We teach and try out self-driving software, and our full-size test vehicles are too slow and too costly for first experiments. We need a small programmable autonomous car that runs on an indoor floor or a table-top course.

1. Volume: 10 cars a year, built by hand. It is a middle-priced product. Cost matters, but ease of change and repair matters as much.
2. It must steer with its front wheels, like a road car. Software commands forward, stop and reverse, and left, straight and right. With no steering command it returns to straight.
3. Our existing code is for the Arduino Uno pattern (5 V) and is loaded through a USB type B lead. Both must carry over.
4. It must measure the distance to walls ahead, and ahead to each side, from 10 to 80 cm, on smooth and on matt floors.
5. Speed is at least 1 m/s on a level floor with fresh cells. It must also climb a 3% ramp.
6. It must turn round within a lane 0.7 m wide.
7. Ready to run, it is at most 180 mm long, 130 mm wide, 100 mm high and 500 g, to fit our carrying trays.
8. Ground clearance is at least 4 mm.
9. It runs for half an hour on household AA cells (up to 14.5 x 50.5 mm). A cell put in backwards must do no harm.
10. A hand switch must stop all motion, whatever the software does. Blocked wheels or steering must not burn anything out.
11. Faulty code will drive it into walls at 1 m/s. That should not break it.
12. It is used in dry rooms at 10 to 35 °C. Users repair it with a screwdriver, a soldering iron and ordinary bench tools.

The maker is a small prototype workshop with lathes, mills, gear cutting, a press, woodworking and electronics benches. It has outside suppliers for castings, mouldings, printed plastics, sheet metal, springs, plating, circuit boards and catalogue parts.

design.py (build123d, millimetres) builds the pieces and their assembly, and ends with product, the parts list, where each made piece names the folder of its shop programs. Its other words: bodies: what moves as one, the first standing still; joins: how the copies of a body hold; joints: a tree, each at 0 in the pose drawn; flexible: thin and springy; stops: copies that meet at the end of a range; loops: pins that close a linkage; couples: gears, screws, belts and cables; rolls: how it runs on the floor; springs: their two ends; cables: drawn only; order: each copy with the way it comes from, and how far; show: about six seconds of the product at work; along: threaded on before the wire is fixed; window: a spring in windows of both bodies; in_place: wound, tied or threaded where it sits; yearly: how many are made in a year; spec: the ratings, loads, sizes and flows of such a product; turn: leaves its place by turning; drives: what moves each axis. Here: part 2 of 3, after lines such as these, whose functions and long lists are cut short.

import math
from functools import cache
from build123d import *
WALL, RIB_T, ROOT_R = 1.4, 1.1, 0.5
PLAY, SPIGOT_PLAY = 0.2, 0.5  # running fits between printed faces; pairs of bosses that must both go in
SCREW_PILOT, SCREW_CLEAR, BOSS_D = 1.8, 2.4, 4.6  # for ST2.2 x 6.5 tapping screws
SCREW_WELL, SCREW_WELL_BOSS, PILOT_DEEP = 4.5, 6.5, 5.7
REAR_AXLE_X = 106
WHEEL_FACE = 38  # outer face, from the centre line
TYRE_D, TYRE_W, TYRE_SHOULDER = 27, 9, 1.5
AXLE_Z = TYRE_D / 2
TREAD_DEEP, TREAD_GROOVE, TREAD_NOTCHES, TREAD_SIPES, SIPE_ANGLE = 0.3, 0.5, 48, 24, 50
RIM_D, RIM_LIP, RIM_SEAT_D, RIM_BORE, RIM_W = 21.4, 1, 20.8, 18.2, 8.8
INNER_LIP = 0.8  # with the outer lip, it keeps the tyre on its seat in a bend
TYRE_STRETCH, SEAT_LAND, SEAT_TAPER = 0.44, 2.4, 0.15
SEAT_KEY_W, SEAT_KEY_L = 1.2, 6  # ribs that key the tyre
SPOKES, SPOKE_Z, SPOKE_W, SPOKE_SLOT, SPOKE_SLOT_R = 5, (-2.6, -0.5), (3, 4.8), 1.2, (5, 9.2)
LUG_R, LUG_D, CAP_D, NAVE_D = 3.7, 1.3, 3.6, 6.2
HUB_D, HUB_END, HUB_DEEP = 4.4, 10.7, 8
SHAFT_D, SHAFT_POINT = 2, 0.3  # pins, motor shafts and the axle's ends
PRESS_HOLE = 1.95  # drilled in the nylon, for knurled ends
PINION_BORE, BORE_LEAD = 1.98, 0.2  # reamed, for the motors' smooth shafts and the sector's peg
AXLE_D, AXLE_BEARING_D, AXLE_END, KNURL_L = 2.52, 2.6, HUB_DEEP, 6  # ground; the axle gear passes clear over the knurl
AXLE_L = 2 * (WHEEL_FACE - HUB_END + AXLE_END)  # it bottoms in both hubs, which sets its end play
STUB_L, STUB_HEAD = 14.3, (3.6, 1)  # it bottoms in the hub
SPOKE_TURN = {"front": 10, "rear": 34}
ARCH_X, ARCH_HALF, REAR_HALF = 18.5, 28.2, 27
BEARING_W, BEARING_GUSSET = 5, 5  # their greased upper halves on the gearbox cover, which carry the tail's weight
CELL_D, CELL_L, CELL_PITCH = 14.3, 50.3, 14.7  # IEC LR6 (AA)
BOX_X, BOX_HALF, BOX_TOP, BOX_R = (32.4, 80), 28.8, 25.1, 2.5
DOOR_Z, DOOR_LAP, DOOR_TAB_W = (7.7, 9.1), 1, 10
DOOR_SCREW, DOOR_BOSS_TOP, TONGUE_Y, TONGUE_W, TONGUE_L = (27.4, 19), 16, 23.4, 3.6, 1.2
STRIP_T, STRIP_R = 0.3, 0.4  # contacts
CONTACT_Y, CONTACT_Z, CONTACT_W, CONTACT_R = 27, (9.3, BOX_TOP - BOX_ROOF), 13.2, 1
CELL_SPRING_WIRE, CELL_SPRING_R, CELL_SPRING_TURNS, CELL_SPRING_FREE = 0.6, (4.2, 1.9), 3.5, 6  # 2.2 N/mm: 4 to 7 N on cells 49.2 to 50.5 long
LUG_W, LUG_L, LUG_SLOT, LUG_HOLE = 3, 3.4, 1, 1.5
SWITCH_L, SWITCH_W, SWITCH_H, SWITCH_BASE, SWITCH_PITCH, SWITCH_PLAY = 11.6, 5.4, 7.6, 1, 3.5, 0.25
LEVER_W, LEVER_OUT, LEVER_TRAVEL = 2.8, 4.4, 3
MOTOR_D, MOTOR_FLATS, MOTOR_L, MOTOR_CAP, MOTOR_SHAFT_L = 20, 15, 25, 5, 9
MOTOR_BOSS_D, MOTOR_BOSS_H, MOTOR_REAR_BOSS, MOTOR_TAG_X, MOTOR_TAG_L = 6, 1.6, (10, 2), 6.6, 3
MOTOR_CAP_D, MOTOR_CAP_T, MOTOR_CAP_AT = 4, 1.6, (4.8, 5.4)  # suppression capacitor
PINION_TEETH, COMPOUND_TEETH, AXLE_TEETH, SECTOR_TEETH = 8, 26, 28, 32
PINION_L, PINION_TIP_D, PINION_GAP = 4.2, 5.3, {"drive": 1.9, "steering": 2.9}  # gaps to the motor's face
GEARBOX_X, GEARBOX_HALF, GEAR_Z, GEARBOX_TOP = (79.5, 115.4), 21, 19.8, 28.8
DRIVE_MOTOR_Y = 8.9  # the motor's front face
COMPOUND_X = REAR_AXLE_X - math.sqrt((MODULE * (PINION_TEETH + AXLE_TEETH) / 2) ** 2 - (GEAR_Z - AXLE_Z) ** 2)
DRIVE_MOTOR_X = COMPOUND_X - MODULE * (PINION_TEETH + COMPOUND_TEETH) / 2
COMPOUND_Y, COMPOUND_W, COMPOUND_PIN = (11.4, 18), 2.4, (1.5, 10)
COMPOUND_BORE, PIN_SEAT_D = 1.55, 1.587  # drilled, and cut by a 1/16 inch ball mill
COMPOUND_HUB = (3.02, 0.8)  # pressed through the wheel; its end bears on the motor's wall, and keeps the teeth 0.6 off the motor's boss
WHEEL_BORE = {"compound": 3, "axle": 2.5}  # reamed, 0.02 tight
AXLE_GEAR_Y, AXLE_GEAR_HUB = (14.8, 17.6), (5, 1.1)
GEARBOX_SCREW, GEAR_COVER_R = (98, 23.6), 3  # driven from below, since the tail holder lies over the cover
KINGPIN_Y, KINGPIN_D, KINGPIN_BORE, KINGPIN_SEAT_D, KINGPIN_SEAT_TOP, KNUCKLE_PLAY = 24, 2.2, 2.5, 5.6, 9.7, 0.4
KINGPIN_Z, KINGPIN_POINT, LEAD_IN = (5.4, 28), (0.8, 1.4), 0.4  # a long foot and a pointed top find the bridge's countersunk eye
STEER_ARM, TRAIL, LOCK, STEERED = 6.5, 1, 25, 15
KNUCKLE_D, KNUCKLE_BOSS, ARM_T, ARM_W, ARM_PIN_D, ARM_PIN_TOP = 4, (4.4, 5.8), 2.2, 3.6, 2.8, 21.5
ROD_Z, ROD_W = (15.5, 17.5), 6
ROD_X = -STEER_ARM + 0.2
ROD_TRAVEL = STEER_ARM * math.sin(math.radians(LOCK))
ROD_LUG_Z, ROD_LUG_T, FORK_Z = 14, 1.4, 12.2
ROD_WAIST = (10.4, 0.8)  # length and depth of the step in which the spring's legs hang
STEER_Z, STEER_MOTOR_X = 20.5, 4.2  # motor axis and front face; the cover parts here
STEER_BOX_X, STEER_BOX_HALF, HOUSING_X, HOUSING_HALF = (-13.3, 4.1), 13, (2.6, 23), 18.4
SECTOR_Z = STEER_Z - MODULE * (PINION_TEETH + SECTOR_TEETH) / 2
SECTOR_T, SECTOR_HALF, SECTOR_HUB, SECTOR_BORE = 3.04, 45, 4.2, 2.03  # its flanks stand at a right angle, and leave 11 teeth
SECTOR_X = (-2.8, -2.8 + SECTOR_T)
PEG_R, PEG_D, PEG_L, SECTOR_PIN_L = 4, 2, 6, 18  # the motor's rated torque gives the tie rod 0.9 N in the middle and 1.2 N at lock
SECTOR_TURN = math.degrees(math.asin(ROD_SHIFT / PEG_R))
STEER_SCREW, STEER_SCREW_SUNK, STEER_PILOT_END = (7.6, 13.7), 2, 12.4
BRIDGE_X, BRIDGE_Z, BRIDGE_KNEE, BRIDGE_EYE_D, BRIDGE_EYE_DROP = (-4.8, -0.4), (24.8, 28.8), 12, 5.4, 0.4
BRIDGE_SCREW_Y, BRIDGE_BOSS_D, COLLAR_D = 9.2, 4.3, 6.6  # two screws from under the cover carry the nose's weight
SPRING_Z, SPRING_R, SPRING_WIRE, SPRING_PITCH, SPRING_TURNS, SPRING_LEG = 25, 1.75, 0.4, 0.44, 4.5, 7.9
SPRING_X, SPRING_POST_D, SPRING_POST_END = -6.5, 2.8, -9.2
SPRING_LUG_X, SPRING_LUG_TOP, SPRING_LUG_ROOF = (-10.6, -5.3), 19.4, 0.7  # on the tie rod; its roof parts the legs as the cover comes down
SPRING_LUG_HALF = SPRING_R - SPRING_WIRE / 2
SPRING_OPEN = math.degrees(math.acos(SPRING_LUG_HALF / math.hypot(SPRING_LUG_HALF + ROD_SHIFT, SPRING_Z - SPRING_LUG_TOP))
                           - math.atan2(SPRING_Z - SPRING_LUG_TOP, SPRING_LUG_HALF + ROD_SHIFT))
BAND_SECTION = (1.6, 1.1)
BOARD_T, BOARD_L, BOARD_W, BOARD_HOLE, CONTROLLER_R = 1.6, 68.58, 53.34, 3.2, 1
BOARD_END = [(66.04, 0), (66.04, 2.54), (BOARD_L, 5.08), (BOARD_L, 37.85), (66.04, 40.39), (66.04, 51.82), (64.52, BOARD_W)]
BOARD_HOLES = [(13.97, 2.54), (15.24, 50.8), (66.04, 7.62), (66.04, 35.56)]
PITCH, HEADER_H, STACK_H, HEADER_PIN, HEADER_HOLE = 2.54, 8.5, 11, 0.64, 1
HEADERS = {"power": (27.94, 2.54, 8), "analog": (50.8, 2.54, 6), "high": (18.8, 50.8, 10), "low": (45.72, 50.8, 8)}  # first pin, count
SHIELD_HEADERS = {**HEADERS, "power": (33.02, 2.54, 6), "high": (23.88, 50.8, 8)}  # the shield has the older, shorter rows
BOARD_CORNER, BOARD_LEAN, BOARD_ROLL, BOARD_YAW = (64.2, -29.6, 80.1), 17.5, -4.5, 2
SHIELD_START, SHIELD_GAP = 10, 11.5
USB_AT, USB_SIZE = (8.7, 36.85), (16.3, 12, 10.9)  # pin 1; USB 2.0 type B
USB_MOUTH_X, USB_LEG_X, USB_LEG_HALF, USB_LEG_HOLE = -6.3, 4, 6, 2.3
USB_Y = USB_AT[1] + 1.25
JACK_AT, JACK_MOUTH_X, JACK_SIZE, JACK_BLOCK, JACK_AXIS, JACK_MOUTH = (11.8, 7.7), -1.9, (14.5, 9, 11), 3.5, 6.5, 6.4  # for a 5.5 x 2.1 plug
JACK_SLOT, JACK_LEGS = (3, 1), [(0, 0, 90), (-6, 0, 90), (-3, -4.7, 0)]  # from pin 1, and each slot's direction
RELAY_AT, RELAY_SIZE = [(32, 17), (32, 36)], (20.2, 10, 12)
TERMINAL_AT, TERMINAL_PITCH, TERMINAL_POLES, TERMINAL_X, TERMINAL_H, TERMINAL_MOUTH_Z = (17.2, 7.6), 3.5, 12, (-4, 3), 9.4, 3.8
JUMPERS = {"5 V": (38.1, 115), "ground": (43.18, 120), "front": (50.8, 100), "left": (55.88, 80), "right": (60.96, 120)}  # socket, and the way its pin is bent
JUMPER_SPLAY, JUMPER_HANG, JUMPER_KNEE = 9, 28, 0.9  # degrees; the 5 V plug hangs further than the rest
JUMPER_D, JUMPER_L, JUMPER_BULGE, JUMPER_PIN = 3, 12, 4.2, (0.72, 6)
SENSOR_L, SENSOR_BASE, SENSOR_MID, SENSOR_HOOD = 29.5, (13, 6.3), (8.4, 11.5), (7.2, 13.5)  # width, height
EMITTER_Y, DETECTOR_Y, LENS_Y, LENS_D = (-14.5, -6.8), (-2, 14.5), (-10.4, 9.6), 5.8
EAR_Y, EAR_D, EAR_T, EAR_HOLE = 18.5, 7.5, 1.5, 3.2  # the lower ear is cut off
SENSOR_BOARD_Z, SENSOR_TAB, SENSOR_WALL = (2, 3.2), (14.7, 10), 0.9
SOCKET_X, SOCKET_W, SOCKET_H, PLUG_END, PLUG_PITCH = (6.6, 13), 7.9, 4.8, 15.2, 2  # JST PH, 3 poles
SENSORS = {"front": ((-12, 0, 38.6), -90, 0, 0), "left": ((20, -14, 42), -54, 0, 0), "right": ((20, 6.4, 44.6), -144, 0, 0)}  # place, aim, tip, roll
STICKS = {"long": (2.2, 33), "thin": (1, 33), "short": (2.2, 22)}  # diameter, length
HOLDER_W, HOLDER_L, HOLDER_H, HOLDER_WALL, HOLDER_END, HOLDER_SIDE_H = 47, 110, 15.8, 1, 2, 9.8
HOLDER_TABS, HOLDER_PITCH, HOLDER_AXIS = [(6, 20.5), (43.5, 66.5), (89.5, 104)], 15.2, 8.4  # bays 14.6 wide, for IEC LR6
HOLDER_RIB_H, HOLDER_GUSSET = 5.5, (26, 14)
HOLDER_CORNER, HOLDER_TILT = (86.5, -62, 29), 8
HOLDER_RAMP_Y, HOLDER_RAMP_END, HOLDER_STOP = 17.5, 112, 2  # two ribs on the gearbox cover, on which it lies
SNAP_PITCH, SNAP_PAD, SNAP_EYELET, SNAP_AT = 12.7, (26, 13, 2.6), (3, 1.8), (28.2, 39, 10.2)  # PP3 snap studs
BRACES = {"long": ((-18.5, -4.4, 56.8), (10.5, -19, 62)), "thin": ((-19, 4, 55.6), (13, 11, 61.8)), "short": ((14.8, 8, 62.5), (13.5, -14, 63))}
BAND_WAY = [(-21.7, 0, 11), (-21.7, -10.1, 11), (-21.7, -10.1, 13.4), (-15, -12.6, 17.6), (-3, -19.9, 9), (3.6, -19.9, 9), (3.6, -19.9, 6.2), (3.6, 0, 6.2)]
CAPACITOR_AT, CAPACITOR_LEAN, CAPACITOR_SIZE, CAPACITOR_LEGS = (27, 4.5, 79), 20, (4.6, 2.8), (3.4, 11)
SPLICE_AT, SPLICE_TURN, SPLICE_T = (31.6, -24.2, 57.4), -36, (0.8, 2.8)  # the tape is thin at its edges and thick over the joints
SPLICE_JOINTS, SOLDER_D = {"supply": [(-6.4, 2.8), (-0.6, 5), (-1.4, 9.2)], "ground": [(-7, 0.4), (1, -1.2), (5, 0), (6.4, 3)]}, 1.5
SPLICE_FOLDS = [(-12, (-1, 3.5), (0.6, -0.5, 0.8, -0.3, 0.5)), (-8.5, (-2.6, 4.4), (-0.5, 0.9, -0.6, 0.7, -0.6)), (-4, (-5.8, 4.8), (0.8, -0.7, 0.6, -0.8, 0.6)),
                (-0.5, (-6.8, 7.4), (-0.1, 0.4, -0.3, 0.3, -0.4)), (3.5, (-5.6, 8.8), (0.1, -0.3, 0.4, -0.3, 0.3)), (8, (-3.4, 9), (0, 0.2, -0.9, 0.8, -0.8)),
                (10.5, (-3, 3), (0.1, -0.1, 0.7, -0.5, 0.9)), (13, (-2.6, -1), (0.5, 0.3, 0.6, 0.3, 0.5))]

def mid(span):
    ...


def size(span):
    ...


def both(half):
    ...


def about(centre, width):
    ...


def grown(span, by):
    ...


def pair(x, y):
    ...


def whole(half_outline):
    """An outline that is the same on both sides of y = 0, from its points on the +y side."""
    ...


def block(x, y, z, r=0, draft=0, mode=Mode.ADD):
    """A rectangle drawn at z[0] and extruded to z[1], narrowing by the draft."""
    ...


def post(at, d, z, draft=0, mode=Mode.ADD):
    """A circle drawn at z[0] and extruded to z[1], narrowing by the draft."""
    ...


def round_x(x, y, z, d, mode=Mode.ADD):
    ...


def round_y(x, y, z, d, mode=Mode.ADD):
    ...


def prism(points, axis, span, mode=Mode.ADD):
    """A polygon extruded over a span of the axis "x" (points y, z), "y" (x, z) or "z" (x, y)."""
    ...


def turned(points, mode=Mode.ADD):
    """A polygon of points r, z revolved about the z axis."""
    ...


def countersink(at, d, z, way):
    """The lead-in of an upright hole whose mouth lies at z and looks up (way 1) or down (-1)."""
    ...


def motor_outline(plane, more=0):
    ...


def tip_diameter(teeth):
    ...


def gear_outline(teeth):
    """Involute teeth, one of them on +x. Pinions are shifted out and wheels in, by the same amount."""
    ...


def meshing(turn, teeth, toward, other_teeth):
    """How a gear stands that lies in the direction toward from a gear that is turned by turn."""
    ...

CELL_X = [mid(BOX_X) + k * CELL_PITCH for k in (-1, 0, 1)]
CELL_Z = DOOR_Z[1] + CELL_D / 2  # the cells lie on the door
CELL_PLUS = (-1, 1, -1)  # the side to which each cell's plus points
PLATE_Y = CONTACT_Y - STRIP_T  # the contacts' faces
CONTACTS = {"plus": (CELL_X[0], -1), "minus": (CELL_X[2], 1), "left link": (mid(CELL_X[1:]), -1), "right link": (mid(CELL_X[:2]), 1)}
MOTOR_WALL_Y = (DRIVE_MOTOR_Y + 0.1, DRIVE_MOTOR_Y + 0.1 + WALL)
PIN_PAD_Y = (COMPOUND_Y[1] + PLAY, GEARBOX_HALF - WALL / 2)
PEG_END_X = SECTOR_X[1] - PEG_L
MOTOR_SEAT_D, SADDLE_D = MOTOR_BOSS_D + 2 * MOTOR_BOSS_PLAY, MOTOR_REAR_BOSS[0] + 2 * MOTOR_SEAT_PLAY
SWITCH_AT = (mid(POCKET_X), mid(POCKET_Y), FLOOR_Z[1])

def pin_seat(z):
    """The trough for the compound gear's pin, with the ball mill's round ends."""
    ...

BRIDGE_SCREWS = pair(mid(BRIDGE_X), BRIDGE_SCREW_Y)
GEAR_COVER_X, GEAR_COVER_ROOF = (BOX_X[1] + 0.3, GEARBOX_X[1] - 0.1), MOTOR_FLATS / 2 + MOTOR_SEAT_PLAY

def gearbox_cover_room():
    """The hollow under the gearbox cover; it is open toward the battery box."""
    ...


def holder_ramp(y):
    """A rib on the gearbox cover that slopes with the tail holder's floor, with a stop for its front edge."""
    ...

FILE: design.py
@cache
def make_gearbox_cover():
    """Origin midway between the kingpins, in the face that lies on the chassis."""
    x, top, under = GEAR_COVER_X, GEARBOX_TOP - GEAR_Z, GEAR_COVER_ROOF
    with BuildPart() as cover:
        block(x, both(GEARBOX_HALF - 0.1), (0, top))
        fillet(cover.edges().group_by(Axis.Z)[-1].sort_by(Axis.X)[-1], GEAR_COVER_R)
        fillet(cover.edges().group_by(Axis.Z)[-1].filter_by(Axis.X), WALL)
        for at_x, y in pair(*GEARBOX_SCREW):
            post((at_x, y), BOSS_D, (0, PILOT_DEEP + 1))
            block(about(at_x, BOSS_D / 2), (y, math.copysign(GEARBOX_HALF - 1, y)), (0, PILOT_DEEP))
            post((at_x, y), SCREW_PILOT, (0, PILOT_DEEP), mode=Mode.SUBTRACT)
        add(gearbox_cover_room(), mode=Mode.SUBTRACT)
        block((DRIVE_MOTOR_X - 6, COMPOUND_X + 3), MOTOR_WALL_Y, (under, 0))
        block(about(COMPOUND_X, 4.4), PIN_PAD_Y, (under, 0))
        round_y(DRIVE_MOTOR_X, MOTOR_WALL_Y, 0, MOTOR_SEAT_D, Mode.SUBTRACT)
        pin_seat(0)
        axle, wall = AXLE_Z - GEAR_Z, GEARBOX_HALF - WALL / 2
        for side in (-1, 1):  # bearing blocks over the axle, braced to the wall
            block(about(REAR_AXLE_X, BEARING_W), (side * (GEARBOX_HALF - WALL), side * REAR_HALF), (0, axle))
            with BuildPart() as gussets:
                block(about(REAR_AXLE_X, BEARING_W), (side * (wall - 0.5), side * REAR_HALF), (0, BEARING_GUSSET))
                prism([(side * wall, 0), (side * REAR_HALF, 0), (side * wall, BEARING_GUSSET)], "x", about(REAR_AXLE_X, 2 * BEARING_W), Mode.INTERSECT)
            add(holder_ramp(side * HOLDER_RAMP_Y))
        round_y(REAR_AXLE_X, both(REAR_HALF), axle, AXLE_BEARING_D, Mode.SUBTRACT)
    return cover.part


def make_bridge():
    """The white cranked bar that holds the kingpins' tops. Origin in its underside, midway between the kingpins."""
    high, width, x = size(BRIDGE_Z), size(BRIDGE_X), mid(BRIDGE_X)
    with BuildPart() as bridge:
        with BuildSketch():
            with BuildLine():
                FilletPolyline((0, -KINGPIN_Y), (x, -BRIDGE_KNEE - 3), (x, BRIDGE_KNEE + 3), (0, KINGPIN_Y), radius=14)
                offset(amount=width / 2, side=Side.BOTH)
            make_face()
        extrude(amount=high - 0.2)
        fillet(bridge.edges().group_by(Axis.Z)[-1], 1.2)
        for at in pair(0, KINGPIN_Y):
            post(at, BRIDGE_EYE_D, (0, high))
            post(at, BRIDGE_EYE_D, (0, -BRIDGE_EYE_DROP))
        fillet(bridge.edges().group_by(Axis.Z)[-1], 0.6)
        for at in pair(0, KINGPIN_Y):
            post(at, KINGPIN_BORE, (-BRIDGE_EYE_DROP, high), mode=Mode.SUBTRACT)
            countersink(at, KINGPIN_BORE, -BRIDGE_EYE_DROP, -1)
        foot = STEER_Z + WALL - BRIDGE_Z[0]
        for at in BRIDGE_SCREWS:
            post(at, BRIDGE_BOSS_D, (0, foot))
            post(at, SCREW_PILOT, (foot, foot + PILOT_DEEP), mode=Mode.SUBTRACT)
    return bridge.part


def make_knuckle():
    """The same piece left and right. Origin on the kingpin, at the height of the stub axle."""
    foot, neck = KINGPIN_SEAT_TOP + KNUCKLE_PLAY - AXLE_Z, BRIDGE_Z[0] - BRIDGE_EYE_DROP - 0.05 - AXLE_Z
    arm = (ROD_Z[0] - KNUCKLE_PLAY - ARM_T - AXLE_Z, ROD_Z[0] - KNUCKLE_PLAY - AXLE_Z)
    with BuildPart() as knuckle:
        r, (bottom, top) = KINGPIN_D / 2, [z - AXLE_Z for z in KINGPIN_Z]
        turned([(0, bottom), (r - 0.3, bottom), (r, bottom + 0.3), (r, top - KINGPIN_POINT[1]), (KINGPIN_POINT[0] / 2, top), (0, top)])
        post((0, 0), KNUCKLE_D, (foot, neck))
        round_y(TRAIL, about(0, KNUCKLE_BOSS[1]), 0, KNUCKLE_BOSS[0])
        block((-STEER_ARM, 0), about(0, ARM_W), arm)
        post((-STEER_ARM, 0), ARM_W, arm)
        post((-STEER_ARM, 0), ARM_PIN_D, (arm[1], ARM_PIN_TOP - AXLE_Z))
        fillet(knuckle.edges().filter_by_position(Axis.X, -2 * STEER_ARM, -KNUCKLE_D).group_by(Axis.Z)[-1], 0.7)
        round_y(TRAIL, both(KNUCKLE_BOSS[1]), 0, SHAFT_D + PLAY, Mode.SUBTRACT)
    return knuckle.part


ROD_STOP_Y = STEER_BOX_HALF - WALL - 0.1 - ROD_TRAVEL


def make_tie_rod():
    """Origin in the middle of its underside."""
    t, lug = size(ROD_Z), ROD_LUG_Z - ROD_Z[0]
    fork, gap, prong = (PEG_END_X - 2 * PLAY - ROD_X, ROD_W / 2), (PEG_D + PLAY) / 2, FORK_Z - ROD_Z[0]
    shoulder = SPRING_LUG_TOP - ROD_Z[0]
    with BuildPart() as rod:
        with BuildSketch():
            SlotCenterToCenter(2 * KINGPIN_Y, ROD_W, rotation=90)
            with Locations(*pair(0.1, KINGPIN_Y)):
                SlotCenterToCenter(0.6, ARM_PIN_D + PLAY, mode=Mode.SUBTRACT)
        extrude(amount=t)
        block(both(ROD_W), about(0, ROD_WAIST[0]), (t, t - ROD_WAIST[1]), mode=Mode.SUBTRACT)
        half = [(SPRING_LUG_HALF, 0), (SPRING_LUG_HALF, shoulder), (SPRING_LUG_HALF - SPRING_LUG_ROOF, shoulder + SPRING_LUG_ROOF)]
        prism(half + [(-y, z) for y, z in reversed(half)], "x", [x - ROD_X for x in SPRING_LUG_X])  # between the spring's legs
        for side in (-1, 1):  # fork for the sector's peg; a web takes the blow at lock from each prong straight to its end stop
            prism([(side * y, z) for y, z in ((gap, 0), (gap, prong + LEAD_IN), (gap + LEAD_IN, prong), (gap + ROD_LUG_T, prong), (ROD_STOP_Y, lug), (ROD_STOP_Y, 0))], "x", fork)
        block(fork, both(gap), (0, 2 * PLAY), mode=Mode.SUBTRACT)
        for side in (-1, 1):  # end stops
            block(about(0, ROD_W - 2), (side * ROD_STOP_Y, side * (ROD_STOP_Y - ROD_LUG_T)), (lug, 0))
    return rod.part


SECTOR_HEEL = SECTOR_HUB / 2 / math.sin(math.radians(SECTOR_HALF))  # where its flanks, which touch the hub, would meet


def sector_blank():
    """A round heel, two straight flanks and the arc for the teeth, which point to +y."""
    with BuildSketch() as blank:
        with Locations((0, -SECTOR_HEEL)):
            Triangle(a=4 * tip_diameter(SECTOR_TEETH), B=90 - SECTOR_HALF, C=90 - SECTOR_HALF, align=(Align.CENTER, Align.MAX), rotation=180)
        fillet(blank.vertices().sort_by(Axis.Y)[0], SECTOR_HUB / 2)
        Circle(tip_diameter(SECTOR_TEETH) / 2, mode=Mode.INTERSECT)
    return blank.sketch


def make_sector():
    """Origin on its axis, in its rear face."""
    with BuildPart() as sector:
        extrude(gear_outline(SECTOR_TEETH), SECTOR_T)
        extrude(sector_blank(), SECTOR_T, dir=(0, 0, 1), mode=Mode.INTERSECT)
        post((0, 0), SECTOR_BORE, (0, SECTOR_T), mode=Mode.SUBTRACT)
        post((0, PEG_R), PINION_BORE, (0, SECTOR_T), mode=Mode.SUBTRACT)
    return sector.part


def gear_bore(d, z):
    """A bore through a gear from z[0] to z[1], with a lead-in at z[0]."""
    post((0, 0), d, z, mode=Mode.SUBTRACT)
    post((0, 0), d + 2 * BORE_LEAD, (z[0], z[0] + BORE_LEAD), 45, Mode.SUBTRACT)


def make_pinion():
    with BuildPart() as pinion:
        extrude(gear_outline(PINION_TEETH), PINION_L)
        gear_bore(PINION_BORE, (0, PINION_L))
    return pinion.part


def make_compound_pinion():
    """Origin in the wheel's outer face; the hub goes through the wheel until this stops on the teeth."""
    d, out = COMPOUND_HUB
    with BuildPart() as pinion:
        post((0, 0), d, (-out, COMPOUND_W))
        chamfer(pinion.edges().group_by(Axis.Z)[0], BORE_LEAD)
        extrude(gear_outline(PINION_TEETH).moved(Pos(0, 0, COMPOUND_W)), size(COMPOUND_Y) - COMPOUND_W)
        gear_bore(COMPOUND_BORE, (-out, size(COMPOUND_Y)))
    return pinion.part


def make_compound_gear():
    """Origin in the face that stops on the pinion's teeth."""
    with BuildPart() as gear:
        extrude(gear_outline(COMPOUND_TEETH), COMPOUND_W)
        gear_bore(WHEEL_BORE["compound"], (0, COMPOUND_W))
    return gear.part


def make_axle_gear():
    """Origin in the face from which its hub stands out."""
    wide, (hub, out) = size(AXLE_GEAR_Y), AXLE_GEAR_HUB
    with BuildPart() as gear:
        extrude(gear_outline(AXLE_TEETH), wide)
        post((0, 0), hub, (0, -out))
        gear_bore(WHEEL_BORE["axle"], (-out, wide))
    return gear.part


def shaft(d, length, point):
    with BuildPart() as rod:
        post((0, 0), d, (0, length))
        chamfer(rod.edges().filter_by(GeomType.CIRCLE), point)
    return rod.part


AXLE_END_PROFILE = [(0, 0), (SHAFT_D / 2 - SHAFT_POINT, 0), (SHAFT_D / 2, -SHAFT_POINT), (SHAFT_D / 2, -AXLE_END), (AXLE_D / 2, -AXLE_END)]


def make_rear_axle():
    """Origin in its middle."""
    with BuildPart() as axle:
        half = [(r, AXLE_L / 2 + z) for r, z in AXLE_END_PROFILE]
        turned(half + [(r, -z) for r, z in reversed(half)])
    return axle.part


STUB_PROFILE = [(0, STUB_HEAD[1]), (STUB_HEAD[0] / 2 - 0.3, STUB_HEAD[1]), (STUB_HEAD[0] / 2, STUB_HEAD[1] - 0.3), (STUB_HEAD[0] / 2, 0),
                (SHAFT_D / 2, 0), (SHAFT_D / 2, SHAFT_POINT - STUB_L), (SHAFT_D / 2 - SHAFT_POINT, -STUB_L), (0, -STUB_L)]


def make_stub_pin():
    with BuildPart() as pin:
        turned(STUB_PROFILE)
    return pin.part


def make_sector_pin():
    return shaft(SHAFT_D, SECTOR_PIN_L, SHAFT_POINT)

def seat_keys(start, length):
    """One rib behind each spoke, from the lip's back at z = start."""
    with BuildPart() as keys:
        with BuildSketch(Plane.XY.offset(start)), PolarLocations(RIM_D / 2 - 0.05, SPOKES):
            Rectangle(1, SEAT_KEY_W, align=(Align.MAX, Align.CENTER))
        extrude(amount=length)
    return keys.part


def make_rim():
    """Origin in the middle of its outer face."""
    lip, seat, bore = RIM_D / 2, RIM_SEAT_D / 2, RIM_BORE / 2
    with BuildPart() as spoke:
        with BuildSketch(Plane.XY.offset(SPOKE_Z[0])):
            Polygon(*whole([(1, SPOKE_W[0] / 2), (bore + 0.6, SPOKE_W[1] / 2)]), align=None)
        extrude(amount=size(SPOKE_Z), taper=10)
        with BuildSketch(Plane.XY.offset(SPOKE_Z[1])):
            with Locations((mid(SPOKE_SLOT_R), 0)):
                SlotOverall(size(SPOKE_SLOT_R), SPOKE_SLOT)
        extrude(amount=-1, mode=Mode.SUBTRACT)
        post((LUG_R, 0), LUG_D + 0.6, (SPOKE_Z[1], SPOKE_Z[1] - 0.4), mode=Mode.SUBTRACT)
        post((LUG_R, 0), LUG_D, (SPOKE_Z[1] - 0.4, SPOKE_Z[1] + 0.2), 15)
    with BuildPart() as rim:
        turned([(lip, -RIM_LIP), (lip, -0.3), (lip - 0.3, 0), (bore + 0.7, 0), (bore + 0.4, -0.9), (bore + 0.1, -1.1), (bore, SPOKE_Z[0]),
                (bore + 0.1, -RIM_W), (lip - 0.3, -RIM_W), (lip, 0.3 - RIM_W), (lip, INNER_LIP - RIM_W), (seat - SEAT_TAPER, INNER_LIP - RIM_W),
                (seat, -RIM_LIP - SEAT_LAND), (seat, -RIM_LIP)])
        with PolarLocations(0, SPOKES):
            add(spoke.part)
        add(seat_keys(-RIM_LIP, -SEAT_KEY_L))
        post((0, 0), NAVE_D, (SPOKE_Z[0], SPOKE_Z[1] - 0.5), 10)
        turned([(0, SPOKE_Z[0]), (CAP_D / 2, SPOKE_Z[0]), (CAP_D / 2, SPOKE_Z[1]), (CAP_D / 2 - 0.3, -0.1), (0.8, 0.1), (0, 0.1)])
        post((0, 0), HUB_D, (SPOKE_Z[0], -HUB_END))
        r = PRESS_HOLE / 2
        turned([(0, -HUB_END), (r + 0.3, -HUB_END), (r, 0.3 - HUB_END), (r, HUB_DEEP - HUB_END), (0, HUB_DEEP - HUB_END)], Mode.SUBTRACT)
    return rim.part


def make_tyre():
    """Origin in its middle."""
    r, half, bore = TYRE_D / 2, TYRE_W / 2, (RIM_SEAT_D - TYRE_STRETCH) / 2
    lip, inner = (RIM_D - TYRE_STRETCH) / 2, half - RIM_W + INNER_LIP
    with BuildPart() as tyre:
        with BuildSketch(Plane.XZ) as section:
            Polygon((r, -half), (r, half), (lip, half), (lip, half - RIM_LIP), (bore, half - RIM_LIP), (bore, half - RIM_LIP - SEAT_LAND),
                    (bore - SEAT_TAPER, inner), (lip, inner), (lip, -half), align=None)
            fillet(section.vertices().group_by(Axis.X)[-1], TYRE_SHOULDER)
            with Locations((r, -half / 2), (r, half / 2)):
                Rectangle(2 * TREAD_DEEP, TREAD_GROOVE, mode=Mode.SUBTRACT)
        revolve(axis=Axis.Z)
        add(seat_keys(half - RIM_LIP, RIM_LIP - TYRE_W), mode=Mode.SUBTRACT)
        with PolarLocations(r, TREAD_NOTCHES), Locations((0, 0, 0.7 - half), (0, 0, half - 0.7)):
            Box(4 * TREAD_DEEP, TREAD_GROOVE, 2.2, mode=Mode.SUBTRACT)
        sipes = [Rot(0, 0, (k + side / 4) * 360 / TREAD_SIPES) * Pos(r, 0, side * half / 4.5) * Rot(side * SIPE_ANGLE, 0, 0) for k in range(TREAD_SIPES) for side in (-1, 1)]
        with Locations(*sipes):
            Box(2 * TREAD_DEEP, TREAD_GROOVE, 2.4, mode=Mode.SUBTRACT)
    return tyre.part


SPRING_SWEEP = 360 * SPRING_TURNS - SPRING_OPEN


def make_centring_spring():
    """A hairpin, wound about z from the leg that rests on the cover's lug; the tie rod has pushed the other leg open."""
    with BuildPart() as spring:
        with BuildLine() as wire:
            coil = Helix(SPRING_PITCH, SPRING_PITCH * SPRING_SWEEP / 360, SPRING_R)
            first = Line(coil @ 0 - (coil % 0) * SPRING_LEG, coil @ 0)
            Line(coil @ 1, coil @ 1 + (coil % 1) * SPRING_LEG)
        with BuildSketch(Plane(first @ 0, z_dir=first % 0)):
            Circle(SPRING_WIRE / 2)
        sweep(path=wire.wire())
    return spring.part


LUG_Z = BOX_TOP
LUG_BEND_Z = LUG_Z - STRIP_R
LUG_END_Z = LUG_BEND_Z + math.pi / 2 * (STRIP_R + STRIP_T / 2) + LUG_L


def contact(cells, folded=True):
    """A battery contact for one or two cells: its back lies in y = 0, z counts from the floor. Its lug is folded over the top of the box."""
    bend = (STRIP_T + STRIP_R, LUG_BEND_Z)
    with BuildPart() as strip:
        with BuildSketch(Plane.XZ):
            with Locations((0, mid(CONTACT_Z))):
                RectangleRounded((cells - 1) * CELL_PITCH + CONTACT_W, size(CONTACT_Z), CONTACT_R)
            with Locations((0, CONTACT_Z[1])):
                Rectangle(LUG_W, (LUG_BEND_Z if folded else LUG_END_Z) - CONTACT_Z[1], align=(Align.CENTER, Align.MIN))
        extrude(amount=-STRIP_T)
        if folded:
            with BuildSketch(Plane.YZ.offset(-LUG_W / 2)), Locations(bend):
                Circle(STRIP_R + STRIP_T)
                Circle(STRIP_R, mode=Mode.SUBTRACT)
                Rectangle(LUG_L, LUG_L, align=(Align.MAX, Align.MIN), mode=Mode.INTERSECT)
            extrude(amount=LUG_W)
            block(about(0, LUG_W), (bend[0], bend[0] + LUG_L), (LUG_Z, LUG_Z + STRIP_T))
            post((0, bend[0] + LUG_L / 2), LUG_HOLE, (LUG_Z - 1, LUG_Z + 1), mode=Mode.SUBTRACT)
        else:
            round_y(0, both(1), LUG_END_Z - LUG_L / 2, LUG_HOLE, Mode.SUBTRACT)
    return strip.part


def make_end_contact():
    return contact(1)


def make_link_contact():
    return contact(2)


def stick(name):
    d, length = STICKS[name]
    with BuildPart() as rod:
        post((0, 0), d, (0, length))
    return rod.part


def make_long_brace():
    return stick("long")


def make_thin_brace():
    return stick("thin")


def make_short_brace():
    return stick("short")


def header_pins(headers):
    return [(x + k * PITCH, y) for x, y, count in headers.values() for k in range(count)]


def board_outline(start):
    return [(start, 0), *BOARD_END, (start, BOARD_W)]


def bare_board(start, headers, corner=0):
    with BuildPart() as board:
        with BuildSketch() as outline:
            Polygon(*board_outline(start), align=None)
            if corner:
                fillet(outline.vertices().group_by(Axis.X)[0], corner)
            with Locations(*BOARD_HOLES):
                Circle(BOARD_HOLE / 2, mode=Mode.SUBTRACT)
            with Locations(*header_pins(headers)):
                Circle(HEADER_HOLE / 2, mode=Mode.SUBTRACT)
        extrude(amount=BOARD_T)
    return board.part


@cache
def make_controller():
    with BuildPart() as board:
        add(bare_board(0, HEADERS, CONTROLLER_R))
        with BuildSketch():
            with Locations(*[(USB_LEG_X, USB_Y + y) for y in both(USB_LEG_HALF)]):
                Circle(USB_LEG_HOLE / 2)
            for x, y, turn in JACK_LEGS:
                with Locations((JACK_AT[0] + x, JACK_AT[1] + y)):
                    SlotOverall(*JACK_SLOT, rotation=turn)
        extrude(amount=BOARD_T, mode=Mode.SUBTRACT)
    return board.part


@cache
def make_relay_shield():
    return bare_board(SHIELD_START, SHIELD_HEADERS)


# Bought parts


def make_motor():
    with BuildPart() as motor:
        extrude(motor_outline(Plane.XY), MOTOR_CAP - MOTOR_L)
        fillet(motor.faces().sort_by(Axis.Z)[-1].edges(), 0.9)
        extrude(motor_outline(Plane.XY.offset(MOTOR_CAP - MOTOR_L), -0.5), -MOTOR_CAP)
        post((0, 0), MOTOR_BOSS_D, (0, MOTOR_BOSS_H))
        post((0, 0), MOTOR_REAR_BOSS[0], (-MOTOR_L, -MOTOR_L - MOTOR_REAR_BOSS[1]))
        post((0, 0), SHAFT_D + 0.04, (-2.6, MOTOR_BOSS_H), mode=Mode.SUBTRACT)
        for x in both(MOTOR_TAG_X):
            block(about(x, 0.4), about(0, 2), (-MOTOR_L, -MOTOR_L - MOTOR_TAG_L))
    return motor.part


def make_motor_shaft():
    with BuildPart() as spindle:
        post((0, 0), SHAFT_D, (-2.5, MOTOR_SHAFT_L))
        chamfer(spindle.edges().group_by(Axis.Z)[-1], 0.2)
    return spindle.part


def make_motor_capacitor():
    """In the motor's coordinates: a disc beside the rear bearing, with a lead down to each tag."""
    z, y = -MOTOR_L - 1.5, MOTOR_CAP_AT[1]
    with BuildPart() as capacitor:
        post(MOTOR_CAP_AT, MOTOR_CAP_D, about(z, MOTOR_CAP_T))
        fillet(capacitor.edges().filter_by(GeomType.CIRCLE), 0.6)
        block(both(MOTOR_TAG_X + 0.2), about(y, 0.4), about(z, 0.4))
        for x in both(MOTOR_TAG_X):
            block(about(x, 0.4), (1, y), about(z, 0.4))
    return capacitor.part


def make_tapping_screw():
    d, length, head, high = 2.2, 6.5, 4.2, 1.8
    with BuildPart() as screw:
        turned([(0, -length), (0.2, -length), (d / 2, 1.8 - length), (d / 2, 0), (head / 2, 0), (head / 2, 1.05), (1.4, high), (0, high)])
        for x, y in ((2.2, 0.5), (0.5, 2.2)):
            block(about(0, x), about(0, y), (high, high - 1), mode=Mode.SUBTRACT)
    return screw.part


def make_gear_pin():
    return shaft(*COMPOUND_PIN, 0.15)


def make_sector_peg():
    return shaft(PEG_D, PEG_L, SHAFT_POINT)


def make_cell():
    r, shoulder = CELL_D / 2, CELL_L - 1.2
    with BuildPart() as cell:
        turned([(0, 0), (r - 0.4, 0), (r, 0.5), (r, shoulder - 0.5), (r - 0.4, shoulder), (2.55, shoulder), (2.55, CELL_L), (0, CELL_L)])
    return cell.part


def make_switch_frame():
    """Origin in the middle of the lever's face; the tags point up."""
    with BuildPart() as frame:
        block(about(0, SWITCH_W), about(0, SWITCH_L), (0, SWITCH_H - SWITCH_BASE))
        block(about(0, LEVER_W + PLAY), about(0, LEVER_W + LEVER_TRAVEL + 0.1), (0, 2), mode=Mode.SUBTRACT)
        for y in both(SWITCH_L / 2 - 0.2):
            block(about(0, SWITCH_W), about(y, 0.4), (SWITCH_H - SWITCH_BASE, SWITCH_H + 0.4))
        for k in (-1, 0, 1):
            block(about(0, 1.4), about(k * SWITCH_PITCH, 0.4), (SWITCH_H - SWITCH_BASE, SWITCH_H + 4))
    return frame.part


def make_switch_base():
    with BuildPart() as base:
        block(about(0, SWITCH_W), about(0, SWITCH_L - 0.8), (SWITCH_H - SWITCH_BASE, SWITCH_H))
        for k in (-1, 0, 1):
            block(about(0, 1.4), about(k * SWITCH_PITCH, 0.4), (0, SWITCH_H), mode=Mode.SUBTRACT)
    return base.part


def make_switch_lever():
    with BuildPart() as lever:
        block(about(0, LEVER_W), about(-LEVER_TRAVEL / 2, LEVER_W), (-LEVER_OUT, 1.95))
    return lever.part


def socket_strip(count, high):
    with BuildPart() as strip:
        block((-PITCH / 2, (count - 0.5) * PITCH), about(0, PITCH), (0, high))
        with Locations(*[(k * PITCH, 0, high) for k in range(count)]):
            Box(HEADER_PIN + 0.06, HEADER_PIN + 0.06, 2 * high, mode=Mode.SUBTRACT)
            Box(1.5, 1.5, 1.2, mode=Mode.SUBTRACT)
    return strip.part


def socket_strips(headers, high):
    """The four header sockets of a board, in its coordinates."""
    with BuildPart() as strips:
        for x, y, count in headers.values():
            with Locations((x, y, BOARD_T)):
                add(socket_strip(count, high))
    return strips.part


def make_header_sockets():
    return socket_strips(HEADERS, HEADER_H)


def make_stacking_sockets():
    return socket_strips(SHIELD_HEADERS, STACK_H)


def make_stacking_pins():
    with BuildPart() as pins:
        with BuildSketch(Plane.XY.offset(BOARD_T + STACK_H - JUMPER_PIN[1])), Locations(*header_pins(SHIELD_HEADERS)):
            Rectangle(HEADER_PIN + 0.06, HEADER_PIN + 0.06)
        extrude(amount=HEADER_H - SHIELD_GAP - BOARD_T - STACK_H)
    return pins.part


def make_usb_shell():
    """Origin under the middle of its mouth."""
    length, wide, high = USB_SIZE
    with BuildPart() as shell:
        block((0, length), about(0, wide), (0, high))
        fillet(shell.edges().filter_by(Axis.X), 0.6)
        block((0, length - 0.4), about(0, wide - 0.8), (0.4, high - 0.4), mode=Mode.SUBTRACT)
    return shell.part


def make_usb_insert():
    length, wide, high = USB_SIZE
    with BuildPart() as insert:
        block((0.4, length - 0.4), about(0, wide - 0.8), (0.4, high - 0.4))
        prism([(-4.2, 1.5), (4.2, 1.5), (4.2, 7.6), (2.7, 9.3), (-2.7, 9.3), (-4.2, 7.6)], "x", (0, 9), Mode.SUBTRACT)
        block((1, 9), about(0, 5.6), about(5.3, 3.2))
    return insert.part


def make_jack_body():
    """Origin under the middle of its mouth."""
    length, wide, high = JACK_SIZE
    with BuildPart() as body:
        block((0, JACK_BLOCK), about(0, wide), (0, high))
        block((0, length), about(0, wide - 0.6), (0, JACK_AXIS))
        round_x((0, length), 0, JACK_AXIS, wide - 0.6)
        round_x((0, 9.5), 0, JACK_AXIS, JACK_MOUTH, Mode.SUBTRACT)
        block((JACK_BLOCK, length - 3), (-wide / 2, 0.8 - wide / 2), about(4.6, 0.8), mode=Mode.SUBTRACT)  # slit beside the switch contact
    return body.part


def make_jack_contacts():
    with BuildPart() as metal:
        round_x((1, 9.5), 0, JACK_AXIS, 2)
        fillet(metal.edges().group_by(Axis.X)[0], 0.6)
        block(about(10.7, 2.4), about((0.2 - JACK_SIZE[1]) / 2, 0.4), (0, 3.5))
    return metal.part


def make_relay():
    with BuildPart() as relay:
        block(about(0, RELAY_SIZE[0]), about(0, RELAY_SIZE[1]), (0, RELAY_SIZE[2]), 0.4)
        chamfer(relay.edges().group_by(Axis.Z)[-1], 0.2)
    return relay.part


TERMINAL_Y = [k * TERMINAL_PITCH for k in range(TERMINAL_POLES)]


def make_terminal_block():
    """Origin at the first pin; the wires come in from -x."""
    (front, back), high = TERMINAL_X, TERMINAL_H
    with BuildPart() as terminals:
        prism([(front, 0), (back, 0), (back, 5), (back - 0.8, high), (front + 1.6, high), (front, 5.2)], "y", grown((0, TERMINAL_Y[-1]), TERMINAL_PITCH / 2))
        with Locations(*[(front, y, TERMINAL_MOUTH_Z) for y in TERMINAL_Y]):
            Box(7, 2.7, 3.6, mode=Mode.SUBTRACT)
        with Locations(*[(0, y, high) for y in TERMINAL_Y]):
            Cylinder(1.4, 4, mode=Mode.SUBTRACT)
    return terminals.part


def make_terminal_screws():
    with BuildPart() as screws:
        with Locations(*[(0, y, TERMINAL_H - 1.4) for y in TERMINAL_Y]):
            Cylinder(1.3, 1.2)
        block(about(0, 0.5), grown((0, TERMINAL_Y[-1]), 2), (TERMINAL_H - 1.3, TERMINAL_H), mode=Mode.SUBTRACT)
        with Locations(*[(-0.7, y, TERMINAL_MOUTH_Z) for y in TERMINAL_Y]):
            Box(0.4, 2.7, 3.6)
    return screws.part


def make_jumper_plug():
    """Origin where the pin enters it."""
    r, bulge, bore = JUMPER_D / 2, JUMPER_BULGE / 2, JUMPER_PIN[0] / 2
    with BuildPart() as plug:
        turned([(bore, 0), (r - 0.3, 0), (r, 0.6), (r, JUMPER_L - 5.4), (bulge, JUMPER_L - 5), (bulge, JUMPER_L - 4.4), (bulge - 0.2, JUMPER_L - 4.2),
                (bulge - 0.2, JUMPER_L - 2.6), (1, JUMPER_L - 1.6), (0.8, JUMPER_L), (bore, JUMPER_L)])
    return plug.part


def bent(angle):
    """Where a plug's grip starts, from the header's face, once its pin is bent toward +x."""
    return Pos(0, 0, JUMPER_KNEE) * Rot(0, angle, 0) * Pos(0, 0, JUMPER_KNEE / 2)


def jumper_pin(angle):
    """Origin at the header's face."""
    with BuildPart() as pin:
        with BuildLine():
            FilletPolyline((0, 0, -JUMPER_PIN[1]), (0, 0, JUMPER_KNEE), (bent(angle) * Pos(0, 0, JUMPER_L)).position, radius=1.5)
        with BuildSketch(Plane.XY.offset(-JUMPER_PIN[1])):
            Circle(JUMPER_PIN[0] / 2)
        sweep()
    return pin.part


def make_jumper_pin():
    return jumper_pin(JUMPER_SPLAY)


def make_hanging_jumper_pin():
    return jumper_pin(JUMPER_HANG)


@cache
def sensor_body():
    """The sensor's outside, closed."""
    with BuildPart() as body:
        for wide, high in (SENSOR_BASE, SENSOR_MID):
            block(about(0, wide), about(0, SENSOR_L), (0, high))
        for y in (EMITTER_Y, DETECTOR_Y):
            block(about(0, SENSOR_HOOD[0]), y, (SENSOR_MID[1], SENSOR_HOOD[1]))
        block(about(0, EAR_D), (SENSOR_L / 2, EAR_Y), (0, EAR_T))
        post((0, EAR_Y), EAR_D, (0, EAR_T))
    return body.part


def make_sensor_housing():
    top = SENSOR_HOOD[1]
    with BuildPart() as housing:
        add(sensor_body())
        post((0, EAR_Y), EAR_HOLE, (0, EAR_T), mode=Mode.SUBTRACT)
        block(about(0, SENSOR_BASE[0] - 2 * SENSOR_WALL), about(0, SENSOR_L - 2 * SENSOR_WALL), (0, SENSOR_BOARD_Z[1]), mode=Mode.SUBTRACT)
        block((SENSOR_MID[0] / 2, SENSOR_BASE[0]), about(0, SENSOR_TAB[1] + 0.1), (0, SENSOR_BASE[1]), mode=Mode.SUBTRACT)
        block(about(0, SENSOR_HOOD[0] - 1), grown(DETECTOR_Y, -0.5), (top, top - 3), draft=5, mode=Mode.SUBTRACT)
        post((0, LENS_Y[0]), LENS_D + 0.6, (top, top - 3), 18, Mode.SUBTRACT)
        post((0, mid((EMITTER_Y[1], DETECTOR_Y[0]))), 3, (SENSOR_MID[1], SENSOR_MID[1] - 0.4), mode=Mode.SUBTRACT)
    return housing.part


def make_sensor_lenses():
    floor = SENSOR_HOOD[1] - 3
    with BuildPart() as lenses:
        for y, d in zip(LENS_Y, (LENS_D - 1.6, LENS_D - 0.4)):
            with BuildSketch(Plane.XZ.offset(-y)) as section:
                with BuildLine():
                    RadiusArc((0, floor + 0.3 * d), (d / 2, floor), 0.6 * d)
                    Polyline((d / 2, floor), (0, floor), (0, floor + 0.3 * d))
                make_face()
            revolve(axis=Axis((0, y, 0), (0, 0, 1)))
    return lenses.part


def make_sensor_board():
    with BuildPart() as board:
        block(about(0, SENSOR_BASE[0] - 2 * SENSOR_WALL), about(0, SENSOR_L - 2 * SENSOR_WALL), SENSOR_BOARD_Z)
        block((0, SENSOR_TAB[0]), about(0, SENSOR_TAB[1]), SENSOR_BOARD_Z, 0.8)
        post((0, 0), 4.4, SENSOR_BOARD_Z, mode=Mode.SUBTRACT)
    return board.part


def make_sensor_solder():
    z = SENSOR_BOARD_Z[0]
    with BuildPart() as joints:
        for at in [(8, k * PLUG_PITCH) for k in (-1, 0, 1)] + [(12.4, 3), (12.4, -2)] + [(x, y) for x in both(3.4) for y in (-4.4, 4.4, 7, 9.6)]:
            post(at, 1.6, (z, z - 1.3), 24)
        for k in (-1, 0, 1):
            round_x((SOCKET_X[0] + 2.5, PLUG_END - 1.4), k * PLUG_PITCH, SENSOR_BOARD_Z[1] + SOCKET_H / 2, 0.6)
    return joints.part


def make_sensor_socket():
    z = (SENSOR_BOARD_Z[1], SENSOR_BOARD_Z[1] + SOCKET_H)
    with BuildPart() as socket:
        block(SOCKET_X, about(0, SOCKET_W), z)
        block((SOCKET_X[0] + 2.5, SOCKET_X[1]), about(0, SOCKET_W - 1.4), grown(z, -0.6), mode=Mode.SUBTRACT)
        block((SOCKET_X[1] - 3.5, SOCKET_X[1]), about(0, 3), (z[1] - 1, z[1]), mode=Mode.SUBTRACT)
    return socket.part


def make_sensor_plug():
    z = grown((SENSOR_BOARD_Z[1], SENSOR_BOARD_Z[1] + SOCKET_H), -0.6)
    with BuildPart() as plug:
        block((SOCKET_X[0] + 2.5, PLUG_END), about(0, SOCKET_W - 1.36), z)
        block((SOCKET_X[1] + 1.2, PLUG_END), about(0, SOCKET_W), (z[0] + 1, z[1]))
        block((SOCKET_X[1] - 3, PLUG_END), about(0, 1), (z[1], z[1] + 0.6))  # key
        with Locations(*[(PLUG_END, k * PLUG_PITCH, mid(z)) for k in (-1, 0, 1)]):
            Box(3, 1.5, 2, mode=Mode.SUBTRACT)
            Box(2 * PLUG_END, 0.6, 0.6, mode=Mode.SUBTRACT)
    return plug.part


HOLDER_ROWS = [HOLDER_W / 2 + k * HOLDER_PITCH for k in (-1, 0, 1)]


@cache
def make_holder_tray():
    """Origin at the lower corner of its left end, toward the nose."""
    inner = (HOLDER_END, HOLDER_L - HOLDER_END)
    with BuildPart() as tab:  # leans in over the cell
        prism([(0, HOLDER_SIDE_H), (HOLDER_WALL, HOLDER_SIDE_H), (HOLDER_WALL + 0.6, HOLDER_H - 3), (HOLDER_WALL + 2.4, HOLDER_H - 0.6), (2.6, HOLDER_H), (0.6, HOLDER_H - 2.6)], "y", (0, HOLDER_L))
        with BuildSketch(Plane.YZ):
            for span in HOLDER_TABS:
                with Locations((mid(span), HOLDER_H / 2)):
                    RectangleRounded(size(span), HOLDER_H, 2)
        extrude(amount=HOLDER_W, mode=Mode.INTERSECT)
        mirror(about=Plane.YZ.offset(HOLDER_W / 2))
    with BuildPart() as tray:
        block((0, HOLDER_W), (0, HOLDER_L), (0, HOLDER_H), 1)
        with BuildSketch(Plane.XZ), Locations((HOLDER_W / 2, 0)):
            RectangleRounded(HOLDER_W + 0.02, 2 * HOLDER_H, 6)
        extrude(amount=-HOLDER_L, mode=Mode.INTERSECT)
        block((-1, HOLDER_W + 1), inner, (HOLDER_SIDE_H, HOLDER_H), mode=Mode.SUBTRACT)
        block((HOLDER_WALL, HOLDER_W - HOLDER_WALL), inner, (HOLDER_WALL, HOLDER_H), mode=Mode.SUBTRACT)
        add(tab.part)
        run, high = HOLDER_GUSSET
        for x in (mid(HOLDER_ROWS[:2]), mid(HOLDER_ROWS[1:])):
            prism([(inner[0], HOLDER_WALL), (inner[1], HOLDER_WALL), (inner[1], high), (HOLDER_L - run, HOLDER_RIB_H), (run, HOLDER_RIB_H), (inner[0], high)], "x", about(x, 0.6))
            prism([(x - 3.2, HOLDER_WALL), (x + 3.2, HOLDER_WALL), (x, HOLDER_RIB_H - 1)], "y", inner)
        for x in HOLDER_ROWS:
            round_y(x, (0, 0.7), HOLDER_AXIS, 7, Mode.SUBTRACT)
            round_y(x, (-1, HOLDER_L + 1), HOLDER_AXIS, 2, Mode.SUBTRACT)
        for x in both(SNAP_PITCH / 2):
            round_y(mid(HOLDER_ROWS[:2]) + x, (inner[1], HOLDER_L), HOLDER_AXIS, SNAP_EYELET[0], Mode.SUBTRACT)
        block(about(HOLDER_ROWS[0] + 6, 2.4), (0, HOLDER_END), (3, 12.5), mode=Mode.SUBTRACT)
    return tray.part


def cone_spring(wire, radii, turns, high, closed=0):
    """A conical spring that stands on z = 0; at each end so many turns are closed and lie flat."""
    steps, (foot, tip) = round(12 * turns), radii
    rise = lambda turn: min(max((turn - closed) / (turns - 2 * closed), 0), 1)
    with BuildPart() as spring:
        with BuildLine():
            coil = Spline(*[(Rot(0, 0, 360 * turns * k / steps) * Pos(foot + (tip - foot) * k / steps, 0, wire / 2 + (high - wire) * rise(turns * k / steps))).position
                            for k in range(steps + 1)])
        with BuildSketch(Plane(coil @ 0, z_dir=coil % 0)):
            Circle(wire / 2)
        sweep()
    return spring.part


def make_cell_spring():
    """As it sits between its contact and a cell."""
    return cone_spring(CELL_SPRING_WIRE, CELL_SPRING_R, CELL_SPRING_TURNS, 2 * PLATE_Y - CELL_L, closed=0.5)


def make_snap_studs():
    """The round and the crowned stud of a PP3 snap, on z = 0, with their eyelets below."""
    with BuildPart() as studs:
        post((-SNAP_PITCH / 2, 0), 7.4, (0, 0.5))
        post((-SNAP_PITCH / 2, 0), 5.7, (0.5, 3))
        post((-SNAP_PITCH / 2, 0), 3.6, (1, 3), mode=Mode.SUBTRACT)
        post((SNAP_PITCH / 2, 0), 8.8, (0, 1.2))
        with BuildSketch(Plane((SNAP_PITCH / 2, 0, 1.2))) as crown:
            RegularPolygon(4.3, 6)
            fillet(crown.vertices(), 1.2)
            RegularPolygon(3.4, 6, mode=Mode.SUBTRACT)
        extrude(amount=2)
        for x in both(SNAP_PITCH / 2):
            post((x, 0), SNAP_EYELET[0], (0, -SNAP_EYELET[1]))
    return studs.part


def make_holder_contacts():
    spring, studs = cone_spring(0.7, (4, 2.6), 3.5, 9.7), make_snap_studs()
    with BuildPart() as metal:
        for x in HOLDER_ROWS[1:]:
            round_y(x, (-0.2, 0.7), HOLDER_AXIS, 4.6)
            round_y(x, (-0.2, 0.7), HOLDER_AXIS, 2.4, Mode.SUBTRACT)
        for x in (HOLDER_ROWS[0], HOLDER_ROWS[2]):
            add(Plane((x, HOLDER_END, HOLDER_AXIS), (0, 0, 1), (0, 1, 0)) * spring)
        add(Plane((HOLDER_ROWS[1], HOLDER_L - HOLDER_END, HOLDER_AXIS), (0, 0, 1), (0, -1, 0)) * spring)
        add(Plane((mid(HOLDER_ROWS[:2]), HOLDER_L, HOLDER_AXIS), (1, 0, 0), (0, 1, 0)) * studs)
    return metal.part


def make_snap_pad():
    length, wide, thick = SNAP_PAD
    with BuildPart() as pad:
        with BuildSketch():
            SlotOverall(length, wide)
        extrude(amount=-thick)
        fillet(pad.edges().filter_by(Plane.XY), 0.8)
        round_x((-length / 2 - 6, -length / 2 + 1), 0, -thick / 2, 2.4)  # sleeve over the leads
        for x in both(SNAP_PITCH / 2):
            post((x, 0), SNAP_EYELET[0], (0, -SNAP_EYELET[1]), mode=Mode.SUBTRACT)
    return pad.part


def make_capacitor():
    d, thick = CAPACITOR_SIZE
    with BuildPart() as body:
        round_y(0, about(0, thick), 0, d)
        fillet(body.edges().filter_by(GeomType.CIRCLE), 1.2)
        for x in both(CAPACITOR_LEGS[0] / 2):
            post((x * 0.8, 0), 1.8, (-0.6, -3), 8)
    return body.part


def make_capacitor_legs():
    with BuildPart() as legs:
        for x in both(CAPACITOR_LEGS[0] / 2):
            post((x * 0.8, 0), 0.7, (-3, -CAPACITOR_LEGS[1]))
    return legs.part


def soldered_joint(name):
    """Bared wire ends, twisted together and filled with solder."""
    with BuildPart() as joint:
        with BuildLine():
            way = Spline(*[(x, 0, z) for x, z in SPLICE_JOINTS[name]])
        with BuildSketch(Plane(way @ 0, z_dir=way % 0)):
            Circle(SOLDER_D / 2)
        sweep()
    return joint.part


def make_ground_joint():
    return soldered_joint("ground")


def make_supply_joint():
    return soldered_joint("supply")


def make_splice():
    """Clear tape, folded over the soldered joints of the sensors' supply leads and crumpled tight."""
    edge, middle = SPLICE_T
    with BuildPart() as tape:
        for z, span, folds in SPLICE_FOLDS:
            thick = [edge, *[min(middle, size(span) / 2)] * (len(folds) - 2), edge]
            crease = [(span[0] + k * size(span) / (len(folds) - 1), y, t) for k, (y, t) in enumerate(zip(folds, thick))]
            with BuildSketch(Plane.XY.offset(z)):
                Polygon(*[(x, y - t / 2) for x, y, t in crease], *[(x, y + t / 2) for x, y, t in reversed(crease)], align=None)
        loft(ruled=True)
        for name in SPLICE_JOINTS:
            add(soldered_joint(name), mode=Mode.SUBTRACT)
    return tape.part


def make_rubber_band():
    """One closed loop, under the nose and round both bumper posts.
    Behind the wheels it hooks over the fixed arms that carry the kingpins and passes under the floor, clear of all that moves"""
    with BuildPart() as band:
        with BuildLine():
            FilletPolyline(*BAND_WAY, radius=1.1)
        with BuildSketch(Plane(BAND_WAY[0], (1, 0, 0), (0, -1, 0))):
            Rectangle(*BAND_SECTION)
        sweep()
        mirror(about=Plane.XZ)
    return band.part


# Where the pieces stand


def frame(origin, x_dir, z_dir):
    return Plane(origin, x_dir, z_dir).location


def spot(place, *point):
    return tuple(round(v, 2) for v in (place * Pos(*point)).position)


def heading(place, *way):
    return tuple(round(v, 3) for v in (place * Pos(*way)).position - place.position)


def across(x, y, z, side=1):
    return frame((x, y, z), (1, 0, 0), (0, side, 0))


def along(x, z):
    return frame((x, 0, z), (0, -1, 0), (-1, 0, 0))


def end_wall(x, side):
    """Where a contact lies flat on its pad on the battery box's end wall, which carries its spring's force."""
    return Pos(x, side * CONTACT_Y, 0) * Rot(0, 0, 90 + 90 * side)


KNUCKLES = {side: Pos(0, side * KINGPIN_Y, AXLE_Z) * Rot(0, 0, -STEERED) for side in (-1, 1)}
WHEELS = [KNUCKLES[side] * across(TRAIL, side * (WHEEL_FACE - KINGPIN_Y), 0, side) * Rot(0, 0, SPOKE_TURN["front"]) for side in (-1, 1)]
WHEELS += [across(REAR_AXLE_X, side * WHEEL_FACE, AXLE_Z, side) * Rot(0, 0, SPOKE_TURN["rear"]) for side in (-1, 1)]
STUB_PINS = [KNUCKLES[side] * across(TRAIL, -side * (KNUCKLE_BOSS[1] / 2 + 0.1), 0, -side) for side in (-1, 1)]
DRIVE_MOTOR, STEER_MOTOR = across(DRIVE_MOTOR_X, DRIVE_MOTOR_Y, GEAR_Z, 1), along(STEER_MOTOR_X, STEER_Z)
COMPOUND_TURN = meshing(0, AXLE_TEETH, math.degrees(math.atan2(AXLE_Z - GEAR_Z, COMPOUND_X - REAR_AXLE_X)), PINION_TEETH)
DRIVE_PINION = DRIVE_MOTOR * Pos(0, 0, PINION_GAP["drive"]) * Rot(0, 0, meshing(COMPOUND_TURN, COMPOUND_TEETH, 180, PINION_TEETH))
STEER_PINION = STEER_MOTOR * Pos(0, 0, PINION_GAP["steering"]) * Rot(0, 0, meshing(SECTOR_TURN, SECTOR_TEETH, 90, PINION_TEETH))
SECTOR = along(SECTOR_X[1], SECTOR_Z) * Rot(0, 0, SECTOR_TURN)
COMPOUND = across(COMPOUND_X, COMPOUND_Y[0], GEAR_Z) * Rot(0, 0, COMPOUND_TURN)
SPRING = along(SPRING_X, SPRING_Z)
CONTACT_PLACES = {name: end_wall(*at) for name, at in CONTACTS.items()}
CELLS = [across(x, side * (PLATE_Y - CELL_L), CELL_Z, side) for x, side in zip(CELL_X, CELL_PLUS)]
CELL_SPRINGS = [end_wall(x, -side) * across(0, STRIP_T, CELL_Z) for x, side in zip(CELL_X, CELL_PLUS)]
SCREWS = [Pos(*at, STEER_Z - STEER_SCREW_SUNK + 1) for at in pair(*STEER_SCREW)]

SCREWS += [Pos(*at, z) * Rot(180, 0, 0) for places, z in ((pair(*GEARBOX_SCREW), GEAR_Z - WALL), ([DOOR_SCREW], DOOR_Z[0]), (BRIDGE_SCREWS, STEER_Z)) for at in places]
SWITCH = Pos(*SWITCH_AT)
BOARDS = Pos(*BOARD_CORNER) * Rot(0, 0, BOARD_YAW) * Rot(0, -BOARD_LEAN, 0) * frame((0, 0, 0), (0, 1, 0), (-1, 0, 0)) * Rot(0, 0, BOARD_ROLL)
CONTROLLER, SHIELD = BOARDS * Pos(0, 0, -BOARD_T), BOARDS * Pos(0, 0, SHIELD_GAP)
USB, JACK = BOARDS * Pos(USB_MOUTH_X, USB_Y, 0), BOARDS * Pos(JACK_MOUTH_X, JACK_AT[1], 0)
TERMINALS = SHIELD * Pos(*TERMINAL_AT, BOARD_T)
JUMPER_PINS = {name: SHIELD * Pos(x, HEADERS["power"][1], BOARD_T + STACK_H) * Rot(0, 0, way) for name, (x, way) in JUMPERS.items()}
JUMPER_PLUGS = {name: place * bent(JUMPER_HANG if name == "5 V" else JUMPER_SPLAY) for name, place in JUMPER_PINS.items()}
SENSOR_PLACES = {name: Pos(*at) * Rot(0, 0, aim) * Rot(90 + tip, 0, 0) * Rot(0, 0, roll) for name, (at, aim, tip, roll) in SENSORS.items()}
BRACE_PLACES = {name: Plane(start, z_dir=Vector(toward) - Vector(start)).location for name, (start, toward) in BRACES.items()}
HOLDER = Pos(*HOLDER_CORNER) * Rot(0, -HOLDER_TILT, 0)
SNAP = HOLDER * frame(SNAP_AT, (0, -1, 0), (-1, 0, 0))
CAPACITOR = Pos(*CAPACITOR_AT) * Rot(0, CAPACITOR_LEAN, 0) * Rot(0, 0, -70)
SPLICE = Pos(*SPLICE_AT) * Rot(0, 0, SPLICE_TURN)
STEERING_COVER, GEARBOX_COVER = Pos(0, 0, STEER_Z), Pos(0, 0, GEAR_Z)
